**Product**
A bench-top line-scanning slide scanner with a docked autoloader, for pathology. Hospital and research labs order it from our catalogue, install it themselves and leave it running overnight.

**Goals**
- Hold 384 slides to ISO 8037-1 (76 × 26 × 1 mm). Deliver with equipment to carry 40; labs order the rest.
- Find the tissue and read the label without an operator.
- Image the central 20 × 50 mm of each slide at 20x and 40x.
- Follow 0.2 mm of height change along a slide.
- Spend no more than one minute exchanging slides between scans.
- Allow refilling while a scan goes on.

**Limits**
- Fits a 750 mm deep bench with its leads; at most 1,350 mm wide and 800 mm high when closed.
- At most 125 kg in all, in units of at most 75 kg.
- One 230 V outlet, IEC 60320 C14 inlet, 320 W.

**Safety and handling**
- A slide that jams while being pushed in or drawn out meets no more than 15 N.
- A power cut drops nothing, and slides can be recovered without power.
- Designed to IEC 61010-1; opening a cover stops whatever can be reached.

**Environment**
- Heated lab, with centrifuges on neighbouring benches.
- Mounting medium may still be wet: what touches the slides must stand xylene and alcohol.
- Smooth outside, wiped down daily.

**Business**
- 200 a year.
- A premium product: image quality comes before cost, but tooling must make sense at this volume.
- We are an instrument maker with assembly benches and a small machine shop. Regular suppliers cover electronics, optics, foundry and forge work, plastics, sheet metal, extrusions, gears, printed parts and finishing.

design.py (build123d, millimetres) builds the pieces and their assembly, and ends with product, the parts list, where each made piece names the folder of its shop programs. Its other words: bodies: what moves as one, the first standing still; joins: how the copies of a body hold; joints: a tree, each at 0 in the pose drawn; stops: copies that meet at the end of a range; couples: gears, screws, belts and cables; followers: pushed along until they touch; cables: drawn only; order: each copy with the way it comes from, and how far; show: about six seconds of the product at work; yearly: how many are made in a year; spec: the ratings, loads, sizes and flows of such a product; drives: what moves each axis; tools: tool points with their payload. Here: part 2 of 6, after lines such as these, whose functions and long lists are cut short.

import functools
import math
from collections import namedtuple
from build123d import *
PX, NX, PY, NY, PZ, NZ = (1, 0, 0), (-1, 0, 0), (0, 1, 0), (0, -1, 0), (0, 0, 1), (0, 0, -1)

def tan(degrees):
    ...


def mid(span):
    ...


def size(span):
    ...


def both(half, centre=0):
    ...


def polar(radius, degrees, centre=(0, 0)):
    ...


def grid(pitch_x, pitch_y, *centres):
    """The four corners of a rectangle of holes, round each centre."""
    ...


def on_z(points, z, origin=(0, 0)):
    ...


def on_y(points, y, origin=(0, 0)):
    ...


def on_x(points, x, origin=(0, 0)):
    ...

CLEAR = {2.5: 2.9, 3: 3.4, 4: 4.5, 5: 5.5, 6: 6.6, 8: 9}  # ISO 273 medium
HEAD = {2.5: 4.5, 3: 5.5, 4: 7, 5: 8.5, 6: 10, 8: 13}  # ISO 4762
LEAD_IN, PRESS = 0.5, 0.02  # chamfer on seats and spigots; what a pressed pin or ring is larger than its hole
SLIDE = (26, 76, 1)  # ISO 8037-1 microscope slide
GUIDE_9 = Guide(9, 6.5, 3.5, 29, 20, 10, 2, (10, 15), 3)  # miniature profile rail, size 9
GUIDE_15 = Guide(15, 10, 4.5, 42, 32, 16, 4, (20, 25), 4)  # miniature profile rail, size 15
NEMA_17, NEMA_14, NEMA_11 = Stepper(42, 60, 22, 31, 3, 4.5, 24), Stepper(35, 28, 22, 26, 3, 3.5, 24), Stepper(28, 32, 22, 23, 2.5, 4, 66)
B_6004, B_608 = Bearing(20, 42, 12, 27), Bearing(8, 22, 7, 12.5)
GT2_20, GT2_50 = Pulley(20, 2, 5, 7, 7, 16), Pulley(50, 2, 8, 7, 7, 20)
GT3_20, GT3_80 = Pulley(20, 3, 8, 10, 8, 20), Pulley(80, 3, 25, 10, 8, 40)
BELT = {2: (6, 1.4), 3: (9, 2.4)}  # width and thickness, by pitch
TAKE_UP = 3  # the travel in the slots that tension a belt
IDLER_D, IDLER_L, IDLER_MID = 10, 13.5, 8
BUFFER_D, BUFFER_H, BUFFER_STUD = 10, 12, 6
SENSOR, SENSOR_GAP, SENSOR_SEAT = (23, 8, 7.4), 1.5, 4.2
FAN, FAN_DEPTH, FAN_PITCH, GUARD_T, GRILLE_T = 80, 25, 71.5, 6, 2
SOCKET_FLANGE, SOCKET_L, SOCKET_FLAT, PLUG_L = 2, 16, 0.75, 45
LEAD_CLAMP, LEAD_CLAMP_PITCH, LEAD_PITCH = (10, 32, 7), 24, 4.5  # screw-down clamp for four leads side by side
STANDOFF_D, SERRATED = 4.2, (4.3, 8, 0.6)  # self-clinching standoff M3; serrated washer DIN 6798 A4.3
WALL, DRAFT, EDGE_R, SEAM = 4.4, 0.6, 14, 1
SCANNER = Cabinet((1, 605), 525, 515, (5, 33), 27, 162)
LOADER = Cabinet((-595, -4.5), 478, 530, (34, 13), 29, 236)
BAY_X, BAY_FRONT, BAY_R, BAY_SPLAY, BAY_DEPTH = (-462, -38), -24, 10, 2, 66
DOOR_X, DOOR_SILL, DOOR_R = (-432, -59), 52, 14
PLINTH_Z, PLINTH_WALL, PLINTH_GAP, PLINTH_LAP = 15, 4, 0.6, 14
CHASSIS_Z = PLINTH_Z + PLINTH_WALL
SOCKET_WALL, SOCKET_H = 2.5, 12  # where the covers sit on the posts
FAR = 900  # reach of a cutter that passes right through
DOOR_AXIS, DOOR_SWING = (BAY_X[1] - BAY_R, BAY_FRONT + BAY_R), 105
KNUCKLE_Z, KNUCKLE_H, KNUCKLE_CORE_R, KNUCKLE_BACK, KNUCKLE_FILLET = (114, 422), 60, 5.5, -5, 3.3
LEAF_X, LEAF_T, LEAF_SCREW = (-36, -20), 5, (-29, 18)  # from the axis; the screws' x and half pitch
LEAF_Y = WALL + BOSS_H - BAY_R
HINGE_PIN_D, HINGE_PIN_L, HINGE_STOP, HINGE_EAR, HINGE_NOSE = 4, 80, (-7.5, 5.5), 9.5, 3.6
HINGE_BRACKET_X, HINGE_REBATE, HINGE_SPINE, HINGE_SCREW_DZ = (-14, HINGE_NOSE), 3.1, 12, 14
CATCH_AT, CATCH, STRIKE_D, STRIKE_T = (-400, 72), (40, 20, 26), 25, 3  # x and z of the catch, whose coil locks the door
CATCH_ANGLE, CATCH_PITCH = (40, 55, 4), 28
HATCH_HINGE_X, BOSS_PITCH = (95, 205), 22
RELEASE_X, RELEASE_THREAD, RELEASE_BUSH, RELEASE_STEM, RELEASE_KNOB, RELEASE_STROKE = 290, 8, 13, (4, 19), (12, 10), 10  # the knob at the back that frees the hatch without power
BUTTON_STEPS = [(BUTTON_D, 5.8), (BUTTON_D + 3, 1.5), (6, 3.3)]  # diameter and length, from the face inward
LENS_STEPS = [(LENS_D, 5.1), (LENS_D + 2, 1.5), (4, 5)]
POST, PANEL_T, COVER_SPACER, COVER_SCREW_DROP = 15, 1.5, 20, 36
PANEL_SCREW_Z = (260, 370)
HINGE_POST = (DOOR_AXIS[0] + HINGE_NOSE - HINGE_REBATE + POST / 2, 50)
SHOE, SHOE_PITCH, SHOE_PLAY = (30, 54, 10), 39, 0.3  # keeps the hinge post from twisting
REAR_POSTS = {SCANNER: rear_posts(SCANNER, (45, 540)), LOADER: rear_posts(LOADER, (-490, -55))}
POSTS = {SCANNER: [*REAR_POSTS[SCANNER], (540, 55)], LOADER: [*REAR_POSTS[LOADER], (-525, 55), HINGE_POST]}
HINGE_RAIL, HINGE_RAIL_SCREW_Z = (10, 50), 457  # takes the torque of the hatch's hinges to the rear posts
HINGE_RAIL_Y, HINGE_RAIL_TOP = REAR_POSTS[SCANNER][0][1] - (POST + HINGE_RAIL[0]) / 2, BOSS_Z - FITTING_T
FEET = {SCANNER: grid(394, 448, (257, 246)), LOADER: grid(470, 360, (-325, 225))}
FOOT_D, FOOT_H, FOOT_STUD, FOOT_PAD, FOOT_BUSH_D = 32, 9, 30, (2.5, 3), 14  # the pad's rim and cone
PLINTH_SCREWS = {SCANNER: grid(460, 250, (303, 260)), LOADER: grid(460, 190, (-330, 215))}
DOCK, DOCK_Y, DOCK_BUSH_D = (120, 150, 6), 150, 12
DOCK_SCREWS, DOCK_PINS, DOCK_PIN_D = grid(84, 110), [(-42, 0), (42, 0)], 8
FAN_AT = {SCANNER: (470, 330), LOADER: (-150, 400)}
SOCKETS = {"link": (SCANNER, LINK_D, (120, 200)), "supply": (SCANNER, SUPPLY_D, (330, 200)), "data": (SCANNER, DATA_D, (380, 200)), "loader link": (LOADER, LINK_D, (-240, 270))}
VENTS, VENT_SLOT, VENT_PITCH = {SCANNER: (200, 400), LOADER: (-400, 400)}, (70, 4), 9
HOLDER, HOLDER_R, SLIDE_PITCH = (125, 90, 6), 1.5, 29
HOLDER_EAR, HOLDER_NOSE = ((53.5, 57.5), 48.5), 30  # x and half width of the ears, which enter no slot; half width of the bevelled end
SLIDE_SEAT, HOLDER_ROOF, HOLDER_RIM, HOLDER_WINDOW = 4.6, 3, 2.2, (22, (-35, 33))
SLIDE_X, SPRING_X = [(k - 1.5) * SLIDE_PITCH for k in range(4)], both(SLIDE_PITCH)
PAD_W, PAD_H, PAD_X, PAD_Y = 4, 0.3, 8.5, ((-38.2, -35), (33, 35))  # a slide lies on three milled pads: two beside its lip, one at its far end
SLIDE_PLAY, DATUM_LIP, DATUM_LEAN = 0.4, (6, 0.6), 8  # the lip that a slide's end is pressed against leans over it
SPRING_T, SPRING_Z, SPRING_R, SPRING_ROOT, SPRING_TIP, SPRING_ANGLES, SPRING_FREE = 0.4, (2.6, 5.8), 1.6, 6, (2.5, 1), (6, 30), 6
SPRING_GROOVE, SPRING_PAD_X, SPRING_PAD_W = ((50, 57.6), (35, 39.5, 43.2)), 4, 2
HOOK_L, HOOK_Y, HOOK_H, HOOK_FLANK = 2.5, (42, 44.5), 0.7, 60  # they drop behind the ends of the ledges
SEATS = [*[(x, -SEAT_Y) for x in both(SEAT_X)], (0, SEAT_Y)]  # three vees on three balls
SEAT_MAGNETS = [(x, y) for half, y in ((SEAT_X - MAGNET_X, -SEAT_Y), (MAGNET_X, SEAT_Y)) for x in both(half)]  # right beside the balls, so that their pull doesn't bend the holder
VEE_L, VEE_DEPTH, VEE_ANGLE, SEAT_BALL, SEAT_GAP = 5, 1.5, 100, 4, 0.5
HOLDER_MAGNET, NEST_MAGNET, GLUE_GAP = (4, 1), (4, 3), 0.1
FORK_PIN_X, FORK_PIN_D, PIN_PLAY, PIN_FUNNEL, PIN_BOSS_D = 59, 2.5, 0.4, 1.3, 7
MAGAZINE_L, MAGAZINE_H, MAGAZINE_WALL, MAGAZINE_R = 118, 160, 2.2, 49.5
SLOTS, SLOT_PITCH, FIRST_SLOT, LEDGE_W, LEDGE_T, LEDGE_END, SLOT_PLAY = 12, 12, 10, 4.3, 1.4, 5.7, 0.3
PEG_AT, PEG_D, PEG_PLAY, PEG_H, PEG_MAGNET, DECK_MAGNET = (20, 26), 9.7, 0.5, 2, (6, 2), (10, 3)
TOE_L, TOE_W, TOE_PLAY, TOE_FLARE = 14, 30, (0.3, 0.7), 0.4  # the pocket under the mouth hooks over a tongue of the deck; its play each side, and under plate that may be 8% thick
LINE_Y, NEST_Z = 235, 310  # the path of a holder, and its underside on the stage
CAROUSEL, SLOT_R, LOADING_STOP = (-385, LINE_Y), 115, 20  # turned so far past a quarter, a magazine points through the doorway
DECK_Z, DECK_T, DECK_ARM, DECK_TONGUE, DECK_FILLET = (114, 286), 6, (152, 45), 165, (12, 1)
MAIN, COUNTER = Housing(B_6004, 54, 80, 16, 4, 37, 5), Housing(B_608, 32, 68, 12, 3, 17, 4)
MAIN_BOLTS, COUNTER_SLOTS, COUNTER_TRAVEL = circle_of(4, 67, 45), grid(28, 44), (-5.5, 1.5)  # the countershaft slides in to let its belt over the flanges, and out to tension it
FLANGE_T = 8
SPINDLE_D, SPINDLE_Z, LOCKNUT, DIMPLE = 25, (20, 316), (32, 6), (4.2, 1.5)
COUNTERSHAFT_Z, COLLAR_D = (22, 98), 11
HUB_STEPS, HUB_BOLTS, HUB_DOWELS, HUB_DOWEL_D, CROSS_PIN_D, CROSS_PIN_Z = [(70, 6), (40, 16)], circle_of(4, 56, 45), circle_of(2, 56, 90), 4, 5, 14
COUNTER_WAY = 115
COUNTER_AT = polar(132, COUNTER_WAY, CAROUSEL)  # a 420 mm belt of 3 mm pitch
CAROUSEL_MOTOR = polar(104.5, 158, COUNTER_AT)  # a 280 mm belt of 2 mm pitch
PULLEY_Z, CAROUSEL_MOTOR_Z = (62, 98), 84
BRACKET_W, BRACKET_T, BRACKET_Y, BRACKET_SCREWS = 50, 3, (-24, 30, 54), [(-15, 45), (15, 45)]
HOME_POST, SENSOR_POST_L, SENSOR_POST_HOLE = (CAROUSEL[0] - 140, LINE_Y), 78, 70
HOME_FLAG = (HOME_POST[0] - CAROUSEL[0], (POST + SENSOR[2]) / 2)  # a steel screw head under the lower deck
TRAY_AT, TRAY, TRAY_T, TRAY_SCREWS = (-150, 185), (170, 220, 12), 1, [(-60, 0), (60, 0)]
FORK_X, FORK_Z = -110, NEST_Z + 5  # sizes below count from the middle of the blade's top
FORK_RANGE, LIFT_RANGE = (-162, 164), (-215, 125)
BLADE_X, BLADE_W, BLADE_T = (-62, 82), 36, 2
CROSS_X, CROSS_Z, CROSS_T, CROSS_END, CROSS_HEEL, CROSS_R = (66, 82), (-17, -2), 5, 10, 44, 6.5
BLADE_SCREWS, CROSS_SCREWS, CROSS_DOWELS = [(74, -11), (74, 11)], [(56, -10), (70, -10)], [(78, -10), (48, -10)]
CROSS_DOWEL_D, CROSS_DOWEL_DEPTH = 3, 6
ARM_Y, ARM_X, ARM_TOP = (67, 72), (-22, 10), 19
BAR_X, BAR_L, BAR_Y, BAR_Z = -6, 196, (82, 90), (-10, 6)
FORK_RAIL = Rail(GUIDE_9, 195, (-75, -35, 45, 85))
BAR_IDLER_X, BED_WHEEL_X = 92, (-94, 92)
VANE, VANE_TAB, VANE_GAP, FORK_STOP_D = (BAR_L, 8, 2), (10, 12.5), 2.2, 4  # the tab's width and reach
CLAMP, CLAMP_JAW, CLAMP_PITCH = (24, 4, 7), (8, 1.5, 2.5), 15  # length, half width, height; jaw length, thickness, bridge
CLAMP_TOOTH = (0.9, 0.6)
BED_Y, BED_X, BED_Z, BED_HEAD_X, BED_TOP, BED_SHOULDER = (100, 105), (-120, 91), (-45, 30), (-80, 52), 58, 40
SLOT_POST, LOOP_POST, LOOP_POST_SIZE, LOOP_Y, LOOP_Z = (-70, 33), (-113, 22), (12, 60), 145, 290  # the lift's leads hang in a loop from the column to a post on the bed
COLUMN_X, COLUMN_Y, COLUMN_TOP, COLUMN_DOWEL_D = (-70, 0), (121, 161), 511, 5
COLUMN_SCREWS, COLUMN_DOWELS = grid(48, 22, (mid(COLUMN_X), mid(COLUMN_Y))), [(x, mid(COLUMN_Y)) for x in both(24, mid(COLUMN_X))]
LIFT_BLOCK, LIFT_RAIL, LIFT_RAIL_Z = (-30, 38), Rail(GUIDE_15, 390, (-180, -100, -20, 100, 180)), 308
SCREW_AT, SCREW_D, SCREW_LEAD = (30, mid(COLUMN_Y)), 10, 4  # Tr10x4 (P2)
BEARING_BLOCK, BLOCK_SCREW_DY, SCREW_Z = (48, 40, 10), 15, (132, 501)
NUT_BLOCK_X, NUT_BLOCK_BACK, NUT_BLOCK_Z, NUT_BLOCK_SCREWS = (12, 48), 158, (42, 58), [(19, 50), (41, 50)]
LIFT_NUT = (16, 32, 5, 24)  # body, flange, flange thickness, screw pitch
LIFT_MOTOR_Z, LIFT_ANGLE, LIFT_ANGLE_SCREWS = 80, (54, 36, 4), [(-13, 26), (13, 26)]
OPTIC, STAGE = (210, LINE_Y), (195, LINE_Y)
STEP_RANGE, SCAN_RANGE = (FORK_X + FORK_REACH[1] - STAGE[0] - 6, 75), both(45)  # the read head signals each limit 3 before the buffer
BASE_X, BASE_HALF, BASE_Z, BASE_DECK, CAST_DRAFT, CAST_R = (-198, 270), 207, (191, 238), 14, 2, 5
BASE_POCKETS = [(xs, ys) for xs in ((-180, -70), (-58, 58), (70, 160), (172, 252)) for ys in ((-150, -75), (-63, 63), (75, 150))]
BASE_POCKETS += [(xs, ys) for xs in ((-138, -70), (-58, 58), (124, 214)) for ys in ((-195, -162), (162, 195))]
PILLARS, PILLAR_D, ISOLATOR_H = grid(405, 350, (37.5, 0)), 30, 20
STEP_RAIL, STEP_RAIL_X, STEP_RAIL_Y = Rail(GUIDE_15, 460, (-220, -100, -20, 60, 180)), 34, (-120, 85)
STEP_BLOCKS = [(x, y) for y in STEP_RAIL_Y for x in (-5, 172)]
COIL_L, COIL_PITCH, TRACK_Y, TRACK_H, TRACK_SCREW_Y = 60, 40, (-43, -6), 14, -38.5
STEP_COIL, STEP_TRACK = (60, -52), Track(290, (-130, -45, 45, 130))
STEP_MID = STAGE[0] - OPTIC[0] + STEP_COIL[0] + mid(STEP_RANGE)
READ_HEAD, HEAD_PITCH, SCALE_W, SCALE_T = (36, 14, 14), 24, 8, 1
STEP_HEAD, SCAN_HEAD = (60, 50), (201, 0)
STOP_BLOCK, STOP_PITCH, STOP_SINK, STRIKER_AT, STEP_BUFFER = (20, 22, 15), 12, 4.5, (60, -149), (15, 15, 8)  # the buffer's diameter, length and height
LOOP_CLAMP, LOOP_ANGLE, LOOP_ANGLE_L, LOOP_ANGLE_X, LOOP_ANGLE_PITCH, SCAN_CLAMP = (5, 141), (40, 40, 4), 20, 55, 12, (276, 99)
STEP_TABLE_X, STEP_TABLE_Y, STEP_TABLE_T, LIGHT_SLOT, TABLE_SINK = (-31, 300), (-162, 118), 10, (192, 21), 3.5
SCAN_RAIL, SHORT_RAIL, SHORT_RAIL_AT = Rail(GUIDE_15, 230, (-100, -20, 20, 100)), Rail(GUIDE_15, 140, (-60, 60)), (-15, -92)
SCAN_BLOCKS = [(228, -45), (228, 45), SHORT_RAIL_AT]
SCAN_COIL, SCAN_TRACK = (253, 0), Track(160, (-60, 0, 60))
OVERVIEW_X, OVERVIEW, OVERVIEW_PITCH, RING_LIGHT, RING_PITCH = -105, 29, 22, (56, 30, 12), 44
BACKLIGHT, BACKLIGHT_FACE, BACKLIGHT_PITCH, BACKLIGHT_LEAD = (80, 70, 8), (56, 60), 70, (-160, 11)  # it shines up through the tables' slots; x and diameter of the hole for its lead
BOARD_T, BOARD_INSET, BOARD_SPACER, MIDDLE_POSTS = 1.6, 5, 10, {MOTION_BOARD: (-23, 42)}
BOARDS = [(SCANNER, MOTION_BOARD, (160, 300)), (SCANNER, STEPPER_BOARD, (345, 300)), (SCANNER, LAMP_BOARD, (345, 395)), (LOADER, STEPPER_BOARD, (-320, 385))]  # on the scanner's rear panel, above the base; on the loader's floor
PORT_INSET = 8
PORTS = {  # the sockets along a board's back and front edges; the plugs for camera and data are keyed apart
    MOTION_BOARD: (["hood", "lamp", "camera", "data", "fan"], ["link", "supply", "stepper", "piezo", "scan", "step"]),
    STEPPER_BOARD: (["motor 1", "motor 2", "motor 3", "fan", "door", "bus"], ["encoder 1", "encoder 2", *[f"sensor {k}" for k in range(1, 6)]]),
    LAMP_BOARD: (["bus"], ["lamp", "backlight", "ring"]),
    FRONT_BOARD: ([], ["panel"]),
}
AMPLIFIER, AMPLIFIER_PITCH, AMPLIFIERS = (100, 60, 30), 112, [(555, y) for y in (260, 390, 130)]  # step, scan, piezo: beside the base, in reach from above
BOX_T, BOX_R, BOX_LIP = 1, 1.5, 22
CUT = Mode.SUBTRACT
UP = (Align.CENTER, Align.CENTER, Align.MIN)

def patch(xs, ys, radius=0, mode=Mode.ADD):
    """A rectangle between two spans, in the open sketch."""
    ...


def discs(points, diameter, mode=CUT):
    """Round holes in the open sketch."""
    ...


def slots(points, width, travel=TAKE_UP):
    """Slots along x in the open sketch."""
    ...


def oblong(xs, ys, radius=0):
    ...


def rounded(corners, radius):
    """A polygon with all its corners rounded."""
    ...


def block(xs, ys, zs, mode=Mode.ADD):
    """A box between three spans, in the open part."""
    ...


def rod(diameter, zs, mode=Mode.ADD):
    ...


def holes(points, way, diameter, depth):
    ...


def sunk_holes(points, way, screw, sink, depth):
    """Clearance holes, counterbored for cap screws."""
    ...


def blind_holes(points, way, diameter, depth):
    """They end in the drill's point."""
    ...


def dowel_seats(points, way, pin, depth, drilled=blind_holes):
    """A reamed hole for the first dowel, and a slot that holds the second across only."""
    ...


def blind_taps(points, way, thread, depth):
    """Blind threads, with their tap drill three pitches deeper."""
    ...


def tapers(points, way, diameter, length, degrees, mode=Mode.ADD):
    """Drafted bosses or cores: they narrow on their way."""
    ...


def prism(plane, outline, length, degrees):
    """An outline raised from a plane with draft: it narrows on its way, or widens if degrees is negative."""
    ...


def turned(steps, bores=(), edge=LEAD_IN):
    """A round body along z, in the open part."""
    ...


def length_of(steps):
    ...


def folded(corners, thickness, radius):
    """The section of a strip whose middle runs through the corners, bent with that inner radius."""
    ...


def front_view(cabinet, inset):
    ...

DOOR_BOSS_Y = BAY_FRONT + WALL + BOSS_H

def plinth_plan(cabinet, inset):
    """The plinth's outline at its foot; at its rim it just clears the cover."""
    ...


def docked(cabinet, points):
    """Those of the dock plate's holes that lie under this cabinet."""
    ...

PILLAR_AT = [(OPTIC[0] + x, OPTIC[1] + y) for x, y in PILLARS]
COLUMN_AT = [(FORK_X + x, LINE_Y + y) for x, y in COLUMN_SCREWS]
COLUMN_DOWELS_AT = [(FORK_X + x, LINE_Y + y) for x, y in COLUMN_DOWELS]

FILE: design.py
def make_hinge_block():
    """The door's knuckle, about its axis; a step in its drum meets the stop pin when the door is wide open."""
    reach = math.hypot(*HINGE_STOP)
    step = math.degrees(math.atan2(HINGE_STOP[1], HINGE_STOP[0]) - math.asin(HINGE_PIN_D / 2 / reach)) - DOOR_SWING
    seam, inside = DOOR_X[1] + SEAM - DOOR_AXIS[0], WALL - BAY_R + 0.3
    neck, web = polar(KNUCKLE_CORE_R, 155), LEAF_X[1] + LEAF_T
    with BuildPart() as knuckle:
        with BuildSketch() as plan:
            with BuildLine():
                ThreePointArc((0, -BAY_R), polar(BAY_R, -45), polar(BAY_R, step))
                Line(polar(BAY_R, step), polar(KNUCKLE_CORE_R, step))
                ThreePointArc(polar(KNUCKLE_CORE_R, step), (0, KNUCKLE_CORE_R), neck)
                Polyline(neck, (web, neck[1]), (web, LEAF_Y + LEAF_T), (LEAF_X[0], LEAF_Y + LEAF_T), (LEAF_X[0], LEAF_Y), (LEAF_X[1], LEAF_Y), (LEAF_X[1], inside), (seam, inside), (seam, -BAY_R), (0, -BAY_R))
            make_face()
            for corner in (polar(KNUCKLE_CORE_R, step), neck, (web, neck[1]), (LEAF_X[1], LEAF_Y), (seam, inside)):
                fillet(plan.vertices().sort_by_distance(corner)[0], KNUCKLE_FILLET)
            discs([(0, 0)], HINGE_PIN_D + 0.5)
        extrude(amount=KNUCKLE_H)
        holes([(LEAF_SCREW[0], LEAF_Y + LEAF_T, z) for z in both(LEAF_SCREW[1], KNUCKLE_H / 2)], NY, 3.8, LEAF_T)
    return knuckle.part


def make_hinge_bracket():
    """Its two ears hold the pivot pin and the stop pin; its tail is rebated round the post and screwed from the doorway"""
    (front, back), play = both(POST / 2, HINGE_POST[1] - DOOR_AXIS[1]), 0.2
    with BuildPart() as bracket:
        with BuildSketch(Plane.YZ.offset(HINGE_BRACKET_X[0])):
            patch((-HINGE_NOSE, back), (-HINGE_EAR, KNUCKLE_H + HINGE_EAR), 1)
            patch((-back, front - HINGE_SPINE), (-play, KNUCKLE_H + play), 5, CUT)
        extrude(amount=size(HINGE_BRACKET_X))
        block((HINGE_NOSE - HINGE_REBATE, HINGE_NOSE), (front, back), both(FAR), CUT)
        holes(on_z([(0, 0), HINGE_STOP], -HINGE_EAR), PZ, HINGE_PIN_D - PRESS, KNUCKLE_H + 2 * HINGE_EAR)
        holes([(HINGE_BRACKET_X[0], mid((front, back)), z) for z in both(HINGE_SCREW_DZ, KNUCKLE_H / 2)], PX, CLEAR[4], size(HINGE_BRACKET_X))
    return bracket.part


def make_button():
    with BuildPart() as button:
        turned(BUTTON_STEPS, edge=0.3)
    return button.part


def make_lamp_lens():
    with BuildPart() as lens:
        turned(LENS_STEPS, edge=0.3)
    return lens.part


# ================================================================ frames
def board_holes(board, centre=(0, 0)):
    return grid(board.length - 2 * BOARD_INSET, board.width - 2 * BOARD_INSET, centre) + [(centre[0], centre[1] + y) for y in MIDDLE_POSTS.get(board, ())]


def port_on(board, name):
    row, y = next((row, y) for row, y in zip(PORTS[board], both(PORT_INSET - board.width / 2)) if name in row)
    return (row.index(name) - (len(row) - 1) / 2) * ((board.length - 4 * BOARD_INSET) // len(row)), y


def board_posts(cabinet):
    return [p for inside, board, centre in BOARDS if inside is cabinet for p in board_holes(board, centre)]


AMPLIFIER_SCREWS = [(x, y) for x, at in AMPLIFIERS for y in both(AMPLIFIER_PITCH / 2, at)]
SHOE_SCREWS = [(HINGE_POST[0], y) for y in both(SHOE_PITCH / 2, HINGE_POST[1])]
CATCH_Y = DOOR_BOSS_Y + STRIKE_T + CATCH[1]
CATCH_FEET = [(x, CATCH_Y + CATCH_ANGLE[0] - 12) for x in both(CATCH_PITCH / 2, CATCH_AT[0])]
MOTOR_BRACKET_AT = [(CAROUSEL_MOTOR[0] + x, CAROUSEL_MOTOR[1] + y) for x, y in BRACKET_SCREWS]
MAIN_SCREWS = [(CAROUSEL[0] + x, CAROUSEL[1] + y) for x, y in MAIN_BOLTS]
COUNTER_SCREWS = [polar(y, COUNTER_WAY + 90, polar(x + mid(COUNTER_TRAVEL), COUNTER_WAY, COUNTER_AT)) for x, y in COUNTER_SLOTS]
TRAY_FEET = [(TRAY_AT[0] + x, TRAY_AT[1] + y) for x, y in TRAY_SCREWS]
LIFT_SCREW_AT = (FORK_X + SCREW_AT[0], LINE_Y + SCREW_AT[1])


def floor_plan(cabinet):
    """A cabinet's floor plate, with the holes that both have."""
    with BuildSketch() as plan:
        add(plinth_plan(cabinet, PLINTH_WALL + 1))
        discs(FEET[cabinet], 8)
        discs(POSTS[cabinet], CLEAR[5])
        discs(PLINTH_SCREWS[cabinet], 4)
        discs(docked(cabinet, DOCK_SCREWS), 6 if cabinet is SCANNER else CLEAR[6])
        discs(docked(cabinet, DOCK_PINS), DOCK_PIN_D + 0.05)
    return plan.sketch


def make_scanner_chassis():
    with BuildPart() as plate:
        with BuildSketch():
            add(floor_plan(SCANNER))
            discs(PILLAR_AT, CLEAR[8])
            discs(AMPLIFIER_SCREWS, 4)
        extrude(amount=SCANNER.floor - CHASSIS_Z)
    return plate.part


def make_loader_base():
    with BuildPart() as plate:
        with BuildSketch():
            add(floor_plan(LOADER))
            discs([CAROUSEL], MAIN.lip_bore + 1)
            with Locations(polar(mid(COUNTER_TRAVEL), COUNTER_WAY, COUNTER_AT)):
                SlotCenterToCenter(size(COUNTER_TRAVEL), COUNTER.lip_bore + 1, COUNTER_WAY, mode=CUT)
            discs(MAIN_SCREWS, MAIN.screw)
            discs(COUNTER_SCREWS, COUNTER.screw)
            discs(COLUMN_AT, CLEAR[6])
            discs(board_posts(LOADER), 3)
            discs([HOME_POST], CLEAR[5])
            discs(SHOE_SCREWS, 5)
            discs(MOTOR_BRACKET_AT + CATCH_FEET + TRAY_FEET, 4)
            patch(*[both(NEMA_17.face / 2 + 2, c) for c in LIFT_SCREW_AT], 5, CUT)
        extrude(amount=LOADER.floor - CHASSIS_Z)
        dowel_seats(on_z(COLUMN_DOWELS_AT, 0), PZ, COLUMN_DOWEL_D, LOADER.floor - CHASSIS_Z, holes)
    return plate.part


def make_dock_plate():
    """It stays under the scanner; the loader is set on its pin and screwed down from inside."""
    with BuildPart() as plate:
        with BuildSketch():
            RectangleRounded(*DOCK[:2], 8)
            discs(DOCK_SCREWS[:2], 6)
            discs(DOCK_SCREWS[2:], CLEAR[6])
            discs(DOCK_PINS, DOCK_PIN_D - PRESS)
        extrude(amount=DOCK[2])
    return plate.part


def sleeve(outside, bore, length):
    return [(outside, length)], [(bore, length)]


def spacer(steps):
    with BuildPart() as ring:
        turned(*steps, edge=0.3)
    return ring.part


DOCK_BUSH = sleeve(DOCK_BUSH_D, CLEAR[6], PLINTH_WALL)


def make_dock_bush():
    """It takes the dock screw's force past the plinth's floor."""
    return spacer(DOCK_BUSH)


FOOT_BUSH = sleeve(FOOT_BUSH_D, CLEAR[8], PLINTH_WALL)


def make_foot_bush():
    """A foot's locknut bears on it, under the plinth, where a spanner reaches."""
    return spacer(FOOT_BUSH)


def post_length(cabinet):
    return cabinet.top - WALL - cabinet.floor


def frame_post(cabinet, heights, diameter):
    with BuildPart() as post:
        block(both(POST / 2), both(POST / 2), (0, post_length(cabinet)))
        blind_taps([(0, 0, 0)], PZ, 5, 14)
        holes([(0, POST / 2, z - cabinet.floor) for z in (*PANEL_SCREW_Z, cabinet.top - COVER_SCREW_DROP)], NY, 4, POST)
        holes([(0, POST / 2, z - cabinet.floor) for z in heights], NY, diameter, POST)
    return post.part


HINGE_SCREW_Z = [z for at in KNUCKLE_Z for z in both(HINGE_SCREW_DZ, at + KNUCKLE_H / 2)]


def make_scanner_post():
    return frame_post(SCANNER, [HINGE_RAIL_SCREW_Z], CLEAR[4])


def make_loader_post():
    return frame_post(LOADER, HINGE_SCREW_Z, 4)


def make_post_shoe():
    with BuildPart() as shoe:
        with BuildSketch():
            RectangleRounded(*SHOE[:2], 4)
            Rectangle(POST + SHOE_PLAY, POST + SHOE_PLAY, mode=CUT)
            discs([(0, y) for y in both(SHOE_PITCH / 2)], CLEAR[5])
        extrude(amount=SHOE[2])
    return shoe.part


HATCH_HINGE_SCREWS = [(x, HINGE_RAIL_Y) for at in HATCH_HINGE_X for x in both(BOSS_PITCH / 2, at)]


def make_hinge_rail():
    """Its top is z = 0."""
    (thick, high), (left, right) = HINGE_RAIL, [x for x, _ in REAR_POSTS[SCANNER]]
    with BuildPart() as rail:
        block((left - POST / 2, right + POST / 2), both(thick / 2), (-high, 0))
        blind_taps([(x, 0, 0) for x, _ in HATCH_HINGE_SCREWS], NZ, 4, 9)
        for xs, thread in (((left, right), 4), ((RELEASE_X,), RELEASE_THREAD)):
            holes([(x, thick / 2, HINGE_RAIL_SCREW_Z - HINGE_RAIL_TOP) for x in xs], NY, thread, thick)
    return rail.part


def make_sensor_post():
    with BuildPart() as post:
        block(both(POST / 2), both(POST / 2), (0, SENSOR_POST_L))
        blind_taps([(0, 0, 0)], PZ, 5, 14)
        holes([(0, POST / 2, SENSOR_POST_HOLE)], NY, 3, POST)
    return post.part


PILLAR_L = BASE_Z[0] - ISOLATOR_H - SCANNER.floor


def make_pillar():
    with BuildPart() as pillar:
        rod(PILLAR_D, (0, PILLAR_L))
        blind_taps([(0, 0, 0)], PZ, 8, 18)
        blind_taps([(0, 0, PILLAR_L)], NZ, 8, 18)
    return pillar.part


def panel_screws(cabinet, heights):
    return [(x, z) for x, _ in REAR_POSTS[cabinet] for z in heights]


def flatted(diameter, grow=0):
    """The section of a socket's thread, whose two flats keep it from turning."""
    with BuildSketch() as section:
        Circle(diameter / 2 + grow)
        Rectangle(diameter - 2 * (SOCKET_FLAT - grow), 2 * diameter, mode=Mode.INTERSECT)
    return section.sketch


def rear_panel(cabinet):
    """It lies in x and y as it stands in x and z."""
    with BuildPart() as panel:
        with BuildSketch():
            add(front_view(cabinet, WALL + 2))
            patch(both(FAR), (cabinet.floor + 1, cabinet.top - WALL - SOCKET_H - 2), mode=Mode.INTERSECT)
            for edge in cabinet.xs:  # it steps in to stand inside the plinth
                patch(both(EDGE_R, edge), (0, cabinet.plinth_top + 2), mode=CUT)
            discs(panel_screws(cabinet, (*PANEL_SCREW_Z, cabinet.top - COVER_SCREW_DROP)) + grid(FAN_PITCH, FAN_PITCH, FAN_AT[cabinet]), CLEAR[4])
            if cabinet is SCANNER:  # the hinge rail's screws bear on the posts
                discs(panel_screws(cabinet, [HINGE_RAIL_SCREW_Z]), HEAD[4] + 3)
                discs(board_posts(cabinet), STANDOFF_D)
                stem = RELEASE_STEM[0]  # the release knob's stem leaves by this notch when the hood is lifted
                patch(both(stem, RELEASE_X), (HINGE_RAIL_SCREW_Z - stem - 1, FAR), stem - 1, CUT)
            discs([FAN_AT[cabinet]], FAN - 4)
            for inside, diameter, centre in SOCKETS.values():
                if inside is cabinet:
                    add(Pos(*centre) * flatted(diameter, 0.1), mode=CUT)
            with Locations(VENTS[cabinet]), GridLocations(VENT_SLOT[0] + VENT_PITCH, VENT_PITCH, 2, 8):
                SlotOverall(*VENT_SLOT, mode=CUT)
        extrude(amount=PANEL_T)
    return panel.part


def make_scanner_rear_panel():
    return rear_panel(SCANNER)


def make_loader_rear_panel():
    return rear_panel(LOADER)


def angle_bar(legs, length):
    """Stock angle along y, with its corner at the origin and its legs along x and z."""
    wide, high, wall = legs
    block((0, wide), both(length / 2), (0, wall))
    block((0, wall), both(length / 2), (0, high))


def make_catch_bracket():
    with BuildPart() as bracket:
        angle_bar(CATCH_ANGLE, CATCH[0])
        holes([(CATCH_FEET[0][1] - CATCH_Y, y, 0) for y in both(CATCH_PITCH / 2)], PZ, CLEAR[4], CATCH_ANGLE[2])
        holes([(0, y, CATCH_AT[1] - LOADER.floor) for y in both(CATCH_PITCH / 2)], PX, CLEAR[3], CATCH_ANGLE[2])
    return bracket.part


TRAY_SECTION = [(way * (TRAY[1] - TRAY_T) / 2, z) for way, z in ((-1, TRAY[2]), (-1, TRAY_T / 2), (1, TRAY_T / 2), (1, TRAY[2]))]


def make_debris_tray():
    with BuildPart() as tray:
        extrude(Plane.YZ * folded(TRAY_SECTION, TRAY_T, BOX_R), TRAY[0] / 2, both=True)
        holes(on_z(TRAY_SCREWS, 0), PZ, CLEAR[4], TRAY_T)
    return tray.part


# ================================================================ holders and magazines
def spring_line():
    """The middle of a slide spring's strip as it sits, from its centre to one tip, whose slope bears on a slide's outer corner."""
    (before, beyond), (arm, tip) = SPRING_TIP, SPRING_ANGLES
    touch = polar(SPRING_T / 2, 90 - tip, (SLIDE_PITCH / 2 + SLIDE[0] / 2 - SLIDE_PLAY / 2, SLIDE[1] / 2))
    knee = polar(-before, -tip, touch)
    return [(SPRING_ROOT, knee[1] + (knee[0] - SPRING_ROOT) * tan(arm)), knee, polar(beyond, -tip, touch)]


SPRING_SECTION = [*[(-x, y) for x, y in reversed(spring_line())], *spring_line()]
SPRING_Y = both(SPRING_T / 2, spring_line()[0][1])
SLIDES_AT = [x + math.copysign(SLIDE_PLAY / 2, rib - x) for x, rib in zip(SLIDE_X, sorted(2 * SPRING_X))]  # each against the rib under its spring


def make_slide_spring():
    """Each arm presses a slide against the rib under the spring and under the leaning lip, with 1.8 N."""
    with BuildPart() as spring:
        extrude(folded(SPRING_SECTION, SPRING_T, SPRING_R), size(SPRING_Z))
    return spring.part


def holder_plan():
    """Its sides taper as the magazine's do."""
    (length, width, _), ((neck, tip), ear) = HOLDER, HOLDER_EAR
    side = [(-length / 2, width / 2), (neck, width / 2 + (length / 2 + neck) * tan(DRAFT)), (neck, ear), (tip, ear), (length / 2, HOLDER_NOSE)]
    with BuildSketch() as plan:
        Polygon(*[(x, -y) for x, y in side], *reversed(side), align=None)
        fillet(plan.vertices().filter_by(lambda v: abs(v.X - neck) > 0.1), HOLDER_R)
    return plan.sketch


def holder_hollows():
    """What is cored out from below, between the rim, the ribs and the pads."""
    rib, end = HOLDER_RIM / 2, HOLDER_EAR[0][1] - HOLDER_RIM / 2
    edges = [-end, -SLIDE_PITCH, 0, SLIDE_PITCH, end]
    with BuildSketch() as hollows:
        for left, right in zip(edges, edges[1:]):
            patch((left + rib, right - rib), (HOLDER_RIM - HOLDER[1] / 2, HOLDER_WINDOW[1][1]), 1)
        for way in both(1):
            patch(sorted((way * (end + rib), way * (HOLDER[0] / 2 - HOLDER_RIM))), both(HOLDER_NOSE - HOLDER_RIM), 1)
        discs([(x, 0) for x in both(FORK_PIN_X)], PIN_BOSS_D + 1)
        discs(SEATS + SEAT_MAGNETS, PIN_BOSS_D + 1)
    return hollows.sketch


SLIDE_PADS = [(x + aside, ys) for x in SLIDE_X for aside, ys in ((-PAD_X, PAD_Y[0]), (PAD_X, PAD_Y[0]), (0, PAD_Y[1]))]


def slide_pads(stock=0):
    with BuildPart() as pads:
        for x, ys in SLIDE_PADS:
            block(both(PAD_W / 2, x), ys, (SLIDE_SEAT - PAD_H, SLIDE_SEAT + stock))
    return pads.part

def make_holder():
    """Four slides lie in its pockets, over windows for the light. Funnels centre it on the fork's pins, vees on the nest's balls; two hooks keep it in its slot."""
    (length, _, height), half_vee = HOLDER, VEE_DEPTH * tan(VEE_ANGLE / 2)
    (straight, end), (near, bevel, far) = SPRING_GROOVE
    datum = lambda z: (-SLIDE[1] / 2 + (z - SLIDE_SEAT - SLIDE[2]) * tan(DATUM_LEAN), z)
    with BuildSketch() as groove:
        Polygon((-end, near), (end, near), (end, bevel), (straight, far), (-straight, far), (-end, bevel), align=None)
        for x in SPRING_X:  # a spring is glued in between the rib's end and two pads, which take its thrust
            patch(both((SLIDE_PITCH - SLIDE[0] - SLIDE_PLAY) / 2, x), (near, SPRING_Y[0] - GLUE_GAP / 2), mode=CUT)
            for pad in both(SPRING_PAD_X, x):
                patch(both(SPRING_PAD_W / 2, pad), (SPRING_Y[1], far), mode=CUT)
    with BuildPart() as holder:
        add(prism(Plane.XY, holder_plan(), height, 1))
        extrude(holder_hollows(), HOLDER_ROOF, mode=CUT)
        extrude(Plane.XY.offset(SPRING_Z[0]) * groove.sketch, height, mode=CUT)
        for x in SLIDE_X:
            with BuildSketch(Plane.XY.offset(SLIDE_SEAT - PAD_H)):
                patch(both((SLIDE[0] + SLIDE_PLAY) / 2, x), (-SLIDE[1] / 2 - DATUM_LIP[1], near))
                patch(both(DATUM_LIP[0] / 2, x), (-FAR, HOLDER_WINDOW[1][0]), mode=CUT)
            extrude(amount=height, mode=CUT)
            with BuildSketch(Plane.YZ.offset(x)):
                Polygon(datum(0), (0, 0), (0, height), datum(height), align=None)
            extrude(amount=DATUM_LIP[0] / 2, both=True, mode=CUT)
            block(both(HOLDER_WINDOW[0] / 2, x), HOLDER_WINDOW[1], (0, height), CUT)
        add(slide_pads())
        holes([(x, 0, 0) for x in both(FORK_PIN_X)], PZ, FORK_PIN_D + PIN_PLAY, HOLDER_ROOF)
        tapers([(x, 0, 0) for x in both(FORK_PIN_X)], PZ, FORK_PIN_D + PIN_PLAY + 2 * PIN_FUNNEL, PIN_FUNNEL, 45, CUT)
        holes(on_z(SEAT_MAGNETS, 0), PZ, HOLDER_MAGNET[0] + GLUE_GAP, HOLDER_MAGNET[1])
        for (x, y), along in zip(SEATS, (PX, PX, PY)):
            with BuildSketch(Plane(origin=(x, y, 0), x_dir=Vector(PZ).cross(Vector(along)), z_dir=along)):
                Polygon((-half_vee, 0), (half_vee, 0), (0, VEE_DEPTH), align=None)
            extrude(amount=VEE_L / 2, both=True, mode=CUT)
        heel, flank = -length / 2 + 0.5, -length / 2 + HOOK_L
        for y in both(mid(HOOK_Y)):
            with BuildSketch(Plane.XZ.offset(y)):
                Polygon((heel, 0), (heel + HOOK_H, -HOOK_H), (flank - HOOK_H / tan(HOOK_FLANK), -HOOK_H), (flank, 0), align=None)
            extrude(amount=size(HOOK_Y) / 2, both=True)
    return holder.part


def magazine_outline(x, inset):
    """Half width and top of the magazine at x. Floor and ledges are level, so all the draft is above and beside them."""
    return HOLDER[1] / 2 + SLOT_PLAY + MAGAZINE_WALL - inset + x * tan(DRAFT), MAGAZINE_H - inset - 2 * (MAGAZINE_L - x) * tan(DRAFT)


def ledge_span(x, z):
    return z - LEDGE_T - 2 * (MAGAZINE_L - x) * tan(DRAFT), z


LEDGE_Z = range(FIRST_SLOT, FIRST_SLOT + SLOTS * SLOT_PITCH, SLOT_PITCH)


def magazine_body():
    """Its toe is pushed over a tongue of the deck; then its peg drops into a hole, on a magnet. It fits one way only."""
    half, depth, mouth = TOE_W / 2 + TOE_PLAY[0], DECK_T + TOE_PLAY[1], MAGAZINE_L - TOE_L
    with BuildPart() as body:
        for x in (0, MAGAZINE_L):
            side, top = magazine_outline(x, 0)
            with BuildSketch(Plane.YZ.offset(x)):
                patch(both(side), (0, top))
        loft(ruled=True)
        for stations, mode in (([(mouth, MAGAZINE_WALL, MAGAZINE_WALL), (MAGAZINE_L, MAGAZINE_WALL + TOE_FLARE / 2, MAGAZINE_WALL)], Mode.ADD), ([(mouth, TOE_FLARE / 2, TOE_FLARE), (MAGAZINE_L - MAGAZINE_WALL, 0, 0)], CUT)):
            for x, wider, deeper in stations:
                with BuildSketch(Plane.YZ.offset(x)):
                    patch(both(half + wider), (-depth - deeper, 0))
            loft(ruled=True, mode=mode)
        tapers([(*PEG_AT, 0)], NZ, PEG_D, PEG_H, 5)
        holes([(*PEG_AT, -PEG_H)], PZ, PEG_MAGNET[0] + GLUE_GAP, PEG_MAGNET[1])
    return body.part


def magazine_room():
    with BuildPart() as room:
        for x in (MAGAZINE_WALL, MAGAZINE_L + 1):
            half, top = magazine_outline(x, MAGAZINE_WALL)
            side = [(half, MAGAZINE_WALL)]
            for low, high in [ledge_span(x, z) for z in LEDGE_Z]:
                side += [(half, low), (half - LEDGE_W, low), (half - LEDGE_W, high), (half, high)]
            side.append((half, top))
            with BuildSketch(Plane.YZ.offset(x)):
                Polygon(*side, *[(-y, z) for y, z in reversed(side)], align=None)
        loft(ruled=True)
    return room.part


def ledge_gaps():
    """Windows in the back wall, through which the ledges are cut short for the holders' hooks."""
    half, lap = magazine_outline(0, MAGAZINE_WALL)[0], 0.5
    with BuildPart() as pins:
        for y in both(half - (LEDGE_W + lap) / 2):
            for low, high in [ledge_span(0, z) for z in LEDGE_Z]:
                add(prism(Plane.YZ, oblong(both((LEDGE_W + lap) / 2, y), (low - lap, high + lap)), LEDGE_END, 2))
    return pins.part


def make_magazine():
    with BuildPart() as magazine:
        add(magazine_body())
        add(magazine_room(), mode=CUT)
        add(ledge_gaps(), mode=CUT)
    return magazine.part


# ================================================================ carousel
def stack(housing):
    return 2 * housing.bearing.width + housing.spacer


def housing_steps(housing):
    """Outside and bore of a bearing housing: the bearings go in from below, against its lip."""
    return [(housing.flange, FLANGE_T), (housing.body, stack(housing) + housing.lip - FLANGE_T)], [(housing.bearing.outside, stack(housing)), (housing.lip_bore, housing.lip)]


def make_spindle_housing():
    with BuildPart() as body:
        turned(*housing_steps(MAIN))
        holes(on_z(MAIN_BOLTS, 0), PZ, CLEAR[MAIN.screw], FLANGE_T)
    return body.part


def make_countershaft_housing():
    """Its slots lie along x, which points away from the spindle."""
    with BuildPart() as body:
        turned(*housing_steps(COUNTER))
        with BuildSketch():
            with Locations(*COUNTER_SLOTS):
                SlotCenterToCenter(size(COUNTER_TRAVEL), CLEAR[COUNTER.screw])
        extrude(amount=FLANGE_T, mode=CUT)
    return body.part


def spacer_steps(housing):
    return sleeve(housing.bearing.outside - 0.2, housing.lip_bore, housing.spacer)


def make_spindle_spacer():
    return spacer(spacer_steps(MAIN))


def make_countershaft_spacer():
    return spacer(spacer_steps(COUNTER))


def sleeve_steps(housing):
    """Between the inner rings, as long as the spacer between the outer ones: the nut's force passes no ball."""
    return sleeve(housing.bearing.ring - 0.5, housing.bearing.bore + 0.2, housing.spacer)


def make_spindle_sleeve():
    return spacer(sleeve_steps(MAIN))


def make_countershaft_sleeve():
    return spacer(sleeve_steps(COUNTER))


def shaft_steps(housing, zs, above):
    """A thread and journal for the two bearings, then what stands above them."""
    journal = LOADER.floor + stack(housing) - zs[0]
    *between, top = above
    return [(housing.bearing.bore, journal), *between, (top, size(zs) - journal - length_of(between))]


SPINDLE_STEPS = shaft_steps(MAIN, SPINDLE_Z, [SPINDLE_D])
COUNTERSHAFT_STEPS = shaft_steps(COUNTER, COUNTERSHAFT_Z, [(COLLAR_D, PULLEY_Z[0] - LOADER.floor - stack(COUNTER)), GT2_50.bore])


def make_spindle():
    with BuildPart() as spindle:
        turned(SPINDLE_STEPS)
        holes([(-SPINDLE_D / 2, 0, z + DECK_T + CROSS_PIN_Z - SPINDLE_Z[0]) for z in DECK_Z], PX, CROSS_PIN_D + PRESS, SPINDLE_D)
        blind_holes([(SPINDLE_D / 2, 0, PULLEY_Z[1] - pulley_hub_z(GT3_80) - SPINDLE_Z[0])], NX, *DIMPLE)  # seats the pulley's set screw
    return spindle.part


def make_countershaft():
    with BuildPart() as shaft:
        turned(COUNTERSHAFT_STEPS)
    return shaft.part


HUB_BORES = [(SPINDLE_D + 0.03, length_of(HUB_STEPS))]


def make_hub():
    with BuildPart() as hub:
        turned(HUB_STEPS, HUB_BORES)
        holes(on_z(HUB_BOLTS, 0), PZ, CLEAR[5], HUB_STEPS[0][1])
        dowel_seats(on_z(HUB_DOWELS, 0), PZ, HUB_DOWEL_D, HUB_STEPS[0][1], holes)
        holes([(-HUB_STEPS[1][0] / 2, 0, CROSS_PIN_Z)], PX, CROSS_PIN_D - PRESS, HUB_STEPS[1][0])
    return hub.part


def quartered(points):
    return [polar(math.hypot(x, y), math.degrees(math.atan2(y, x)) + 90 * k) for k in range(4) for x, y in points]


def make_deck():
    """A cross, so that the fork's bar can pass between two magazines; each arm ends in a tongue for a magazine's toe."""
    (reach, half), tongue = DECK_ARM, TOE_W / 2
    side = [(reach, half), (reach, tongue), (DECK_TONGUE, tongue)]
    with BuildPart() as deck:
        with BuildSketch() as plan:
            Polygon(*quartered([*[(x, -y) for x, y in side], *reversed(side), (half, half)]), align=None)
            for aside, radius in zip((half, tongue), DECK_FILLET):
                fillet(plan.vertices().filter_by(lambda v: abs(min(abs(v.X), abs(v.Y)) - aside) < 0.01), radius)
            discs([(0, 0)], SPINDLE_D + 1)
            discs(HUB_BOLTS, 5)
            discs(HUB_DOWELS, HUB_DOWEL_D - PRESS)
            discs([HOME_FLAG], 4)
            discs(quartered([(MAGAZINE_R + PEG_AT[0], PEG_AT[1])]), PEG_D + PEG_PLAY)
        extrude(amount=DECK_T)
    return deck.part


def motor_holes(motor, centre=(0, 0)):
    return grid(motor.pitch, motor.pitch, centre)


BRACKET_H = CAROUSEL_MOTOR_Z - LOADER.floor
BRACKET_SECTION = [(y, BRACKET_H - BRACKET_T / 2) for y in BRACKET_Y[:2]] + [(y, BRACKET_T / 2) for y in BRACKET_Y[1:]]


def make_carousel_motor_bracket():
    with BuildPart() as bracket:
        extrude(Plane.YZ * folded(BRACKET_SECTION, BRACKET_T, BRACKET_T), BRACKET_W / 2, both=True)
        holes([(0, 0, BRACKET_H)], NZ, NEMA_17.pilot + 0.3, BRACKET_T)
        holes(on_z(motor_holes(NEMA_17), BRACKET_H), NZ, CLEAR[3], BRACKET_T)
        with BuildSketch():
            with Locations(*BRACKET_SCREWS):
                SlotCenterToCenter(2 * TAKE_UP, CLEAR[4])
        extrude(amount=BRACKET_T, mode=CUT)
    return bracket.part


# ================================================================ lift and fork
LIFT_ENDS = [FORK_Z + LIFT_BLOCK[1] + end for end in LIFT_RANGE]
LIFT_BUFFERS = [(LIFT_BLOCK[0] + 13, z + way * (GUIDE_15.block_l / 2 + 1 + BUFFER_D / 2)) for z, way in zip(LIFT_ENDS, both(1))]
LIFT_SENSORS = [(LIFT_BLOCK[0] - GUIDE_15.block_w / 2 - SENSOR_GAP - SENSOR[0] / 2, z + way * 12) for z, way in zip(LIFT_ENDS, both(1))]
BLOCK_SCREWS = [(y, z + way * BEARING_BLOCK[2] / 2) for z, way in zip(SCREW_Z, both(1)) for y in both(BLOCK_SCREW_DY, SCREW_AT[1])]
ANGLE_SCREWS = [(SCREW_AT[1] + y, LIFT_MOTOR_Z + z) for y, z in LIFT_ANGLE_SCREWS]
LIFT_RAIL_SCREWS = [(LIFT_BLOCK[0], LIFT_RAIL_Z + z) for z in LIFT_RAIL.holes]
LIFT_RAIL_DOWELS = [(LIFT_BLOCK[0] - (GUIDE_15.rail_w + 3) / 2, LIFT_RAIL_Z + z) for z in both(140)]
COLUMN_CLAMP_SCREWS = [(y, LOOP_Z) for y in both(LEAD_CLAMP_PITCH / 2, LOOP_Y)]


def make_lift_column():
    down = (0, -LOADER.floor)
    with BuildPart() as column:
        block(COLUMN_X, COLUMN_Y, (0, COLUMN_TOP - LOADER.floor))
        blind_taps(on_z(COLUMN_SCREWS, 0), PZ, 6, 17)
        blind_holes(on_z(COLUMN_DOWELS, 0), PZ, COLUMN_DOWEL_D - PRESS, 9)
        blind_holes(on_y(LIFT_RAIL_DOWELS, COLUMN_Y[0], down), PY, 3 - PRESS, 6)
        blind_taps(on_x(COLUMN_CLAMP_SCREWS, COLUMN_X[0], down), PX, 3, 7)
        blind_taps(on_y(LIFT_RAIL_SCREWS + LIFT_SENSORS, COLUMN_Y[0], down), PY, 3, 7)
        blind_taps(on_y(LIFT_BUFFERS, COLUMN_Y[0], down), PY, 4, 8)
        blind_taps(on_x(BLOCK_SCREWS + ANGLE_SCREWS, COLUMN_X[1], down), NX, 4, 9)
    return column.part


def make_bearing_block():
    """About the screw's axis, with the seat open upward."""
    length, width, height = BEARING_BLOCK
    xs = (-SCREW_AT[0], length - SCREW_AT[0])
    with BuildPart() as body:
        extrude(oblong(xs, both(width / 2), 1), height)
        holes([(0, 0, height)], NZ, B_608.outside - PRESS, B_608.width)
        holes([(0, 0, height)], NZ, COUNTER.lip_bore, height)
        holes([(xs[0], y, height / 2) for y in both(BLOCK_SCREW_DY)], PX, CLEAR[4], length)
    return body.part


def make_lift_motor_bracket():
    with BuildPart() as bracket:
        angle_bar(LIFT_ANGLE, NEMA_17.face)
        holes([(SCREW_AT[0], 0, 0)], PZ, NEMA_17.pilot + 0.1, LIFT_ANGLE[2])
        holes(on_z(motor_holes(NEMA_17, (SCREW_AT[0], 0)), 0), PZ, CLEAR[3], LIFT_ANGLE[2])
        holes(on_x(LIFT_ANGLE_SCREWS, 0), PX, CLEAR[4], LIFT_ANGLE[2])
    return bracket.part


NUT_SCREWS = [(SCREW_AT[0], y) for y in both(LIFT_NUT[3] / 2, SCREW_AT[1])]


def make_nut_block():
    with BuildPart() as body:
        extrude(oblong(NUT_BLOCK_X, (BED_Y[1], NUT_BLOCK_BACK), 2), size(NUT_BLOCK_Z))
        holes([(*SCREW_AT, 0)], PZ, LIFT_NUT[0] + 0.2, size(NUT_BLOCK_Z))
        holes(on_z(NUT_SCREWS, 0), PZ, 3, size(NUT_BLOCK_Z))
        blind_taps(on_y(NUT_BLOCK_SCREWS, BED_Y[1], (0, -NUT_BLOCK_Z[0])), PY, 4, 9)
    return body.part


def outside_r(pulley):
    return pulley.teeth * pulley.pitch / (2 * math.pi) - 0.127 * pulley.pitch


STRAND = mid(BAR_Y) - ARM_Y[1] - IDLER_D / 2  # from a clamp's foot to the belt's teeth
BAR_BELT_Z = BAR_Z[1] + IDLER_MID
FORK_MOTOR = (BAR_X + BED_WHEEL_X[0], BAR_Z[0] - STRAND - outside_r(GT2_20))
BED_IDLER = (BAR_X + BED_WHEEL_X[1], BAR_Z[0] - STRAND - IDLER_D / 2)
FORK_BLOCK_SCREWS = grid(*GUIDE_9.holes, (BAR_X, mid(BAR_Z)))
LIFT_BLOCK_SCREWS = grid(*reversed(GUIDE_15.holes), LIFT_BLOCK)
CLAMP_SCREWS = [(x, BAR_BELT_Z) for x in both(CLAMP_PITCH / 2, BAR_X)]
VANE_Z = BAR_Z[1] + IDLER_L
FORK_SENSOR = (BAR_X + BAR_IDLER_X, VANE_Z + VANE[2] + VANE_GAP + SENSOR[0] / 2)
FORK_STOPS = [(BAR_X + end / 2 + way * (VANE_TAB[0] + FORK_STOP_D) / 2, VANE_Z + VANE[2] / 2) for end, way in zip(FORK_RANGE, both(1))]
FORK_BLOCK_DOWELS = [(x, mid(BAR_Z) - (GUIDE_9.block_w + 3) / 2) for x in both(8, BAR_X)]
LIFT_BLOCK_DOWELS = [(LIFT_BLOCK[0] + (GUIDE_15.block_w + 3) / 2, z) for z in both(14, LIFT_BLOCK[1])]
IDLER_SPACER = sleeve(8, CLEAR[3], BED_Y[0] - mid(BAR_Y) - IDLER_MID)


def make_fork_bed():
    """It lies in x and y as it stands in x and z."""
    (left, right), (low, high), (head_left, head_right) = BED_X, BED_Z, BED_HEAD_X
    with BuildPart() as bed:
        with BuildSketch():
            add(rounded([(left, low), (right, low), (right, BED_SHOULDER), (head_right, BED_SHOULDER), (head_right, BED_TOP), (head_left, BED_TOP), (head_left, high), (left, high)], 4))
            slots([FORK_MOTOR], NEMA_14.pilot + 0.3)
            slots(motor_holes(NEMA_14, FORK_MOTOR), CLEAR[3] + 0.2)
            discs(FORK_BLOCK_SCREWS + LIFT_BLOCK_SCREWS, CLEAR[3])
            discs([*CLAMP_SCREWS, BED_IDLER, FORK_SENSOR], 3)
            discs(NUT_BLOCK_SCREWS, CLEAR[4])
            discs([SLOT_POST, LOOP_POST], CLEAR[5])
            discs(FORK_BLOCK_DOWELS + LIFT_BLOCK_DOWELS, 3 - PRESS)
            discs(FORK_STOPS, FORK_STOP_D - PRESS)
        extrude(amount=size(BED_Y))
    return bed.part


LOOP_POST_HOLES = both(LEAD_CLAMP_PITCH / 2, LOOP_Y - BED_Y[1])


def make_loop_post():
    side, length = LOOP_POST_SIZE
    with BuildPart() as post:
        block(both(side / 2), both(side / 2), (0, length))
        blind_taps([(0, 0, 0)], PZ, 5, 9)
        holes([(-side / 2, 0, z) for z in LOOP_POST_HOLES], PX, 3, side)
    return post.part


def make_fork_vane():
    """It lies under the sensor whenever the fork is right of its middle, so the way home is always known; its tab meets the two stops."""
    (length, width, thick), (tab, reach) = VANE, VANE_TAB
    with BuildPart() as vane:
        with BuildSketch():
            RectangleRounded(length, width, 1)
            patch(both(tab / 2), (0, reach), 1)
            discs([(BAR_IDLER_X, 0)], CLEAR[3])
            slots([(-BAR_IDLER_X, 0)], CLEAR[3])
        extrude(amount=thick)
    return vane.part


def make_fork_bar():
    """The middle stage: a rail on each face, and an idler on top of each end; the left one slides to tension the belt."""
    half_y, half_z = size(BAR_Y) / 2, size(BAR_Z) / 2
    with BuildPart() as bar:
        with BuildSketch():
            Rectangle(BAR_L, size(BAR_Y))
            slots([(-BAR_IDLER_X, 0)], CLEAR[3])
        extrude(amount=half_z, both=True)
        holes([(way * x, -half_y, 0) for x in FORK_RAIL.holes for way in both(1)], PY, 3, size(BAR_Y))
        blind_taps([(BAR_IDLER_X, 0, half_z)], NZ, 3, 6)
        blind_taps([(x, 0, -half_z) for x in both(CLAMP_PITCH / 2)], PZ, 3, 6)
    return bar.part


def make_fork_arm():
    """It lies in x and y as it stands in x and z."""
    (left, step), (low, high) = ARM_X, CROSS_Z
    with BuildPart() as arm:
        with BuildSketch():
            add(rounded([(left, low), (CROSS_X[1] + 2, low), (CROSS_X[1] + 2, high), (step + ARM_TOP, high), (step, ARM_TOP), (left, ARM_TOP)], 3))
            discs(FORK_BLOCK_SCREWS + CROSS_SCREWS, CLEAR[3])
            discs(CLAMP_SCREWS, 3)
            discs(FORK_BLOCK_DOWELS + CROSS_DOWELS, 3 - PRESS)
        extrude(amount=size(ARM_Y))
    return arm.part


def make_cross_bar():
    """It carries the blade, and dips to pass under the rear ledge of the nest; two dowels in its long foot set the blade level."""
    (left, right), foot = CROSS_X, ARM_Y[0] - CROSS_END
    with BuildPart() as bar:
        with BuildSketch(Plane.XY.offset(CROSS_Z[0])) as plan:
            patch(CROSS_X, (-BLADE_W / 2, ARM_Y[0]))
            patch((CROSS_HEEL, right), (foot, ARM_Y[0]))
            fillet(plan.vertices().sort_by_distance((left, foot))[0], CROSS_R)
        extrude(amount=size(CROSS_Z))
        block((CROSS_HEEL, right), (BLADE_W / 2, foot), (CROSS_Z[0] + CROSS_T, CROSS_Z[1]), CUT)
        blind_taps(on_z(BLADE_SCREWS, CROSS_Z[1]), NZ, 3, 7.5)
        blind_taps(on_y(CROSS_SCREWS, ARM_Y[0]), NY, 3, 6.8)
        dowel_seats(on_y(CROSS_DOWELS, ARM_Y[0]), NY, CROSS_DOWEL_D, CROSS_DOWEL_DEPTH)
    return bar.part


def make_blade():
    with BuildPart() as blade:
        with BuildSketch():
            patch(BLADE_X, both(BLADE_W / 2), 5)
            with GridLocations(SLIDE_PITCH * 2, 0, 2, 1):
                SlotOverall(44, 16, mode=CUT)
            discs([(x, 0) for x in both(FORK_PIN_X)], FORK_PIN_D - PRESS)
            discs(BLADE_SCREWS, CLEAR[3])
        extrude(amount=BLADE_T)
    return blade.part


def make_belt_clamp():
    """The belt runs along x and is pushed sideways into its jaw, where four ribs enter between its teeth."""
    (length, half, height), (jaw, lip, bridge), (wide, thick) = CLAMP, CLAMP_JAW, BELT[2]
    with BuildPart() as clamp:
        block(both(length / 2), (-half, wide / 2 + bridge), (0, height))
        block(both(jaw / 2), (-wide / 2, wide / 2 + bridge), (0, STRAND + lip))
        block(both(jaw / 2), both(wide / 2), (STRAND - thick, STRAND), CUT)
        with Locations((0, 0, STRAND - CLAMP_TOOTH[1])), GridLocations(GT2_20.pitch, 0, jaw // GT2_20.pitch, 1):
            Box(CLAMP_TOOTH[0], wide, CLAMP_TOOTH[1], align=UP)
        sunk_holes([(x, 0, height) for x in both(CLAMP_PITCH / 2)], NZ, 3, 3, height)
    return clamp.part


def make_idler_spacer():
    return spacer(IDLER_SPACER)


# ================================================================ stage
def track_screws(track, centre, across=False):
    return [(centre[0] - TRACK_SCREW_Y, centre[1] + s) if across else (centre[0] + s, centre[1] + TRACK_SCREW_Y) for s in track.holes]


def buffer_reach(travel):
    return both(size(travel) / 2 + COIL_L / 2 + 1 + BUFFER_D / 2)


def stop_screws(*centres):
    return [(x, y) for x, at in centres for y in both(STOP_PITCH / 2, at)]


def clamp_screws(centre, across=False):
    return [(centre[0] + s, centre[1]) if across else (centre[0], centre[1] + s) for s in both(LEAD_CLAMP_PITCH / 2)]


STEP_RAIL_SCREWS = [(STEP_RAIL_X + x, y) for y in STEP_RAIL_Y for x in STEP_RAIL.holes]
STEP_TRACK_SCREWS = track_screws(STEP_TRACK, (STEP_MID, STEP_COIL[1]))
STOP_BLOCKS = [(STAGE[0] - OPTIC[0] + STRIKER_AT[0] + end + way * (STOP_BLOCK[0] + STEP_BUFFER[1]), STRIKER_AT[1]) for end, way in zip(STEP_RANGE, both(1))]
STEP_RAIL_DOWELS = [(x, STEP_RAIL_Y[1] + (GUIDE_15.rail_w + 3) / 2) for x in (STEP_RAIL_X, *both(200, STEP_RAIL_X))]  # the rear rail is the master
STEP_BLOCK_DOWELS = [(x, y + (GUIDE_15.block_w + 3) / 2) for x, y in STEP_BLOCKS[2:]]
SCAN_RAIL_DOWELS = [(SCAN_BLOCKS[0][0] + (GUIDE_15.rail_w + 3) / 2, y) for y in both(80)]
SCAN_BLOCK_DOWELS = [(x - (GUIDE_15.block_w + 3) / 2, y) for x, y in SCAN_BLOCKS[:2]]
LOOP_ANGLE_SCREWS = [(x, STEP_TABLE_T / 2) for x in both(LOOP_ANGLE_PITCH / 2, LOOP_ANGLE_X)]
BACKLIGHT_SCREWS = [(x, 0) for x in both(BACKLIGHT_PITCH / 2, OVERVIEW_X)]
STEP_BLOCK_SCREWS = grid(*GUIDE_15.holes, *STEP_BLOCKS)
STEP_UNIT_SCREWS = [(x, at[1]) for at, pitch in ((STEP_COIL, COIL_PITCH), (STEP_HEAD, HEAD_PITCH)) for x in both(pitch / 2, at[0])]
SCAN_RAIL_SCREWS = [(x, y + s) for rail, (x, y) in ((SCAN_RAIL, (SCAN_BLOCKS[0][0], 0)), (SHORT_RAIL, SHORT_RAIL_AT)) for s in rail.holes]
SCAN_TRACK_SCREWS = track_screws(SCAN_TRACK, SCAN_COIL, True)
SCAN_BUFFERS = [(SCAN_COIL[0], y) for y in buffer_reach(SCAN_RANGE)]
SCAN_HEAD_SCREWS = [(SCAN_HEAD[0], y) for y in both(HEAD_PITCH / 2)]
SCAN_TABLE_SCREWS = [*grid(*reversed(GUIDE_15.holes), *SCAN_BLOCKS), *[(SCAN_COIL[0], y) for y in both(COIL_PITCH / 2)]]


def base_casting(stock):
    """The ribbed base about the optical axis, with its top at z = 0 and stock on both faces."""
    top, height = Plane(origin=(0, 0, 0), x_dir=PX, z_dir=NZ), size(BASE_Z)
    with BuildPart() as casting:
        plan = oblong(BASE_X, both(BASE_HALF), 12)
        add(prism(top, plan, height + stock, CAST_DRAFT))
        if stock:
            add(prism(Plane.XY, plan, stock, CAST_DRAFT))
        for xs, ys in BASE_POCKETS:
            pocket = prism(Plane.XY.offset(-height - 5), oblong(xs, ys, 12), height + 5 - BASE_DECK, CAST_DRAFT)
            add(pocket.fillet(CAST_R, pocket.faces().sort_by(Axis.Z)[-1].edges()), mode=CUT)
    return casting.part
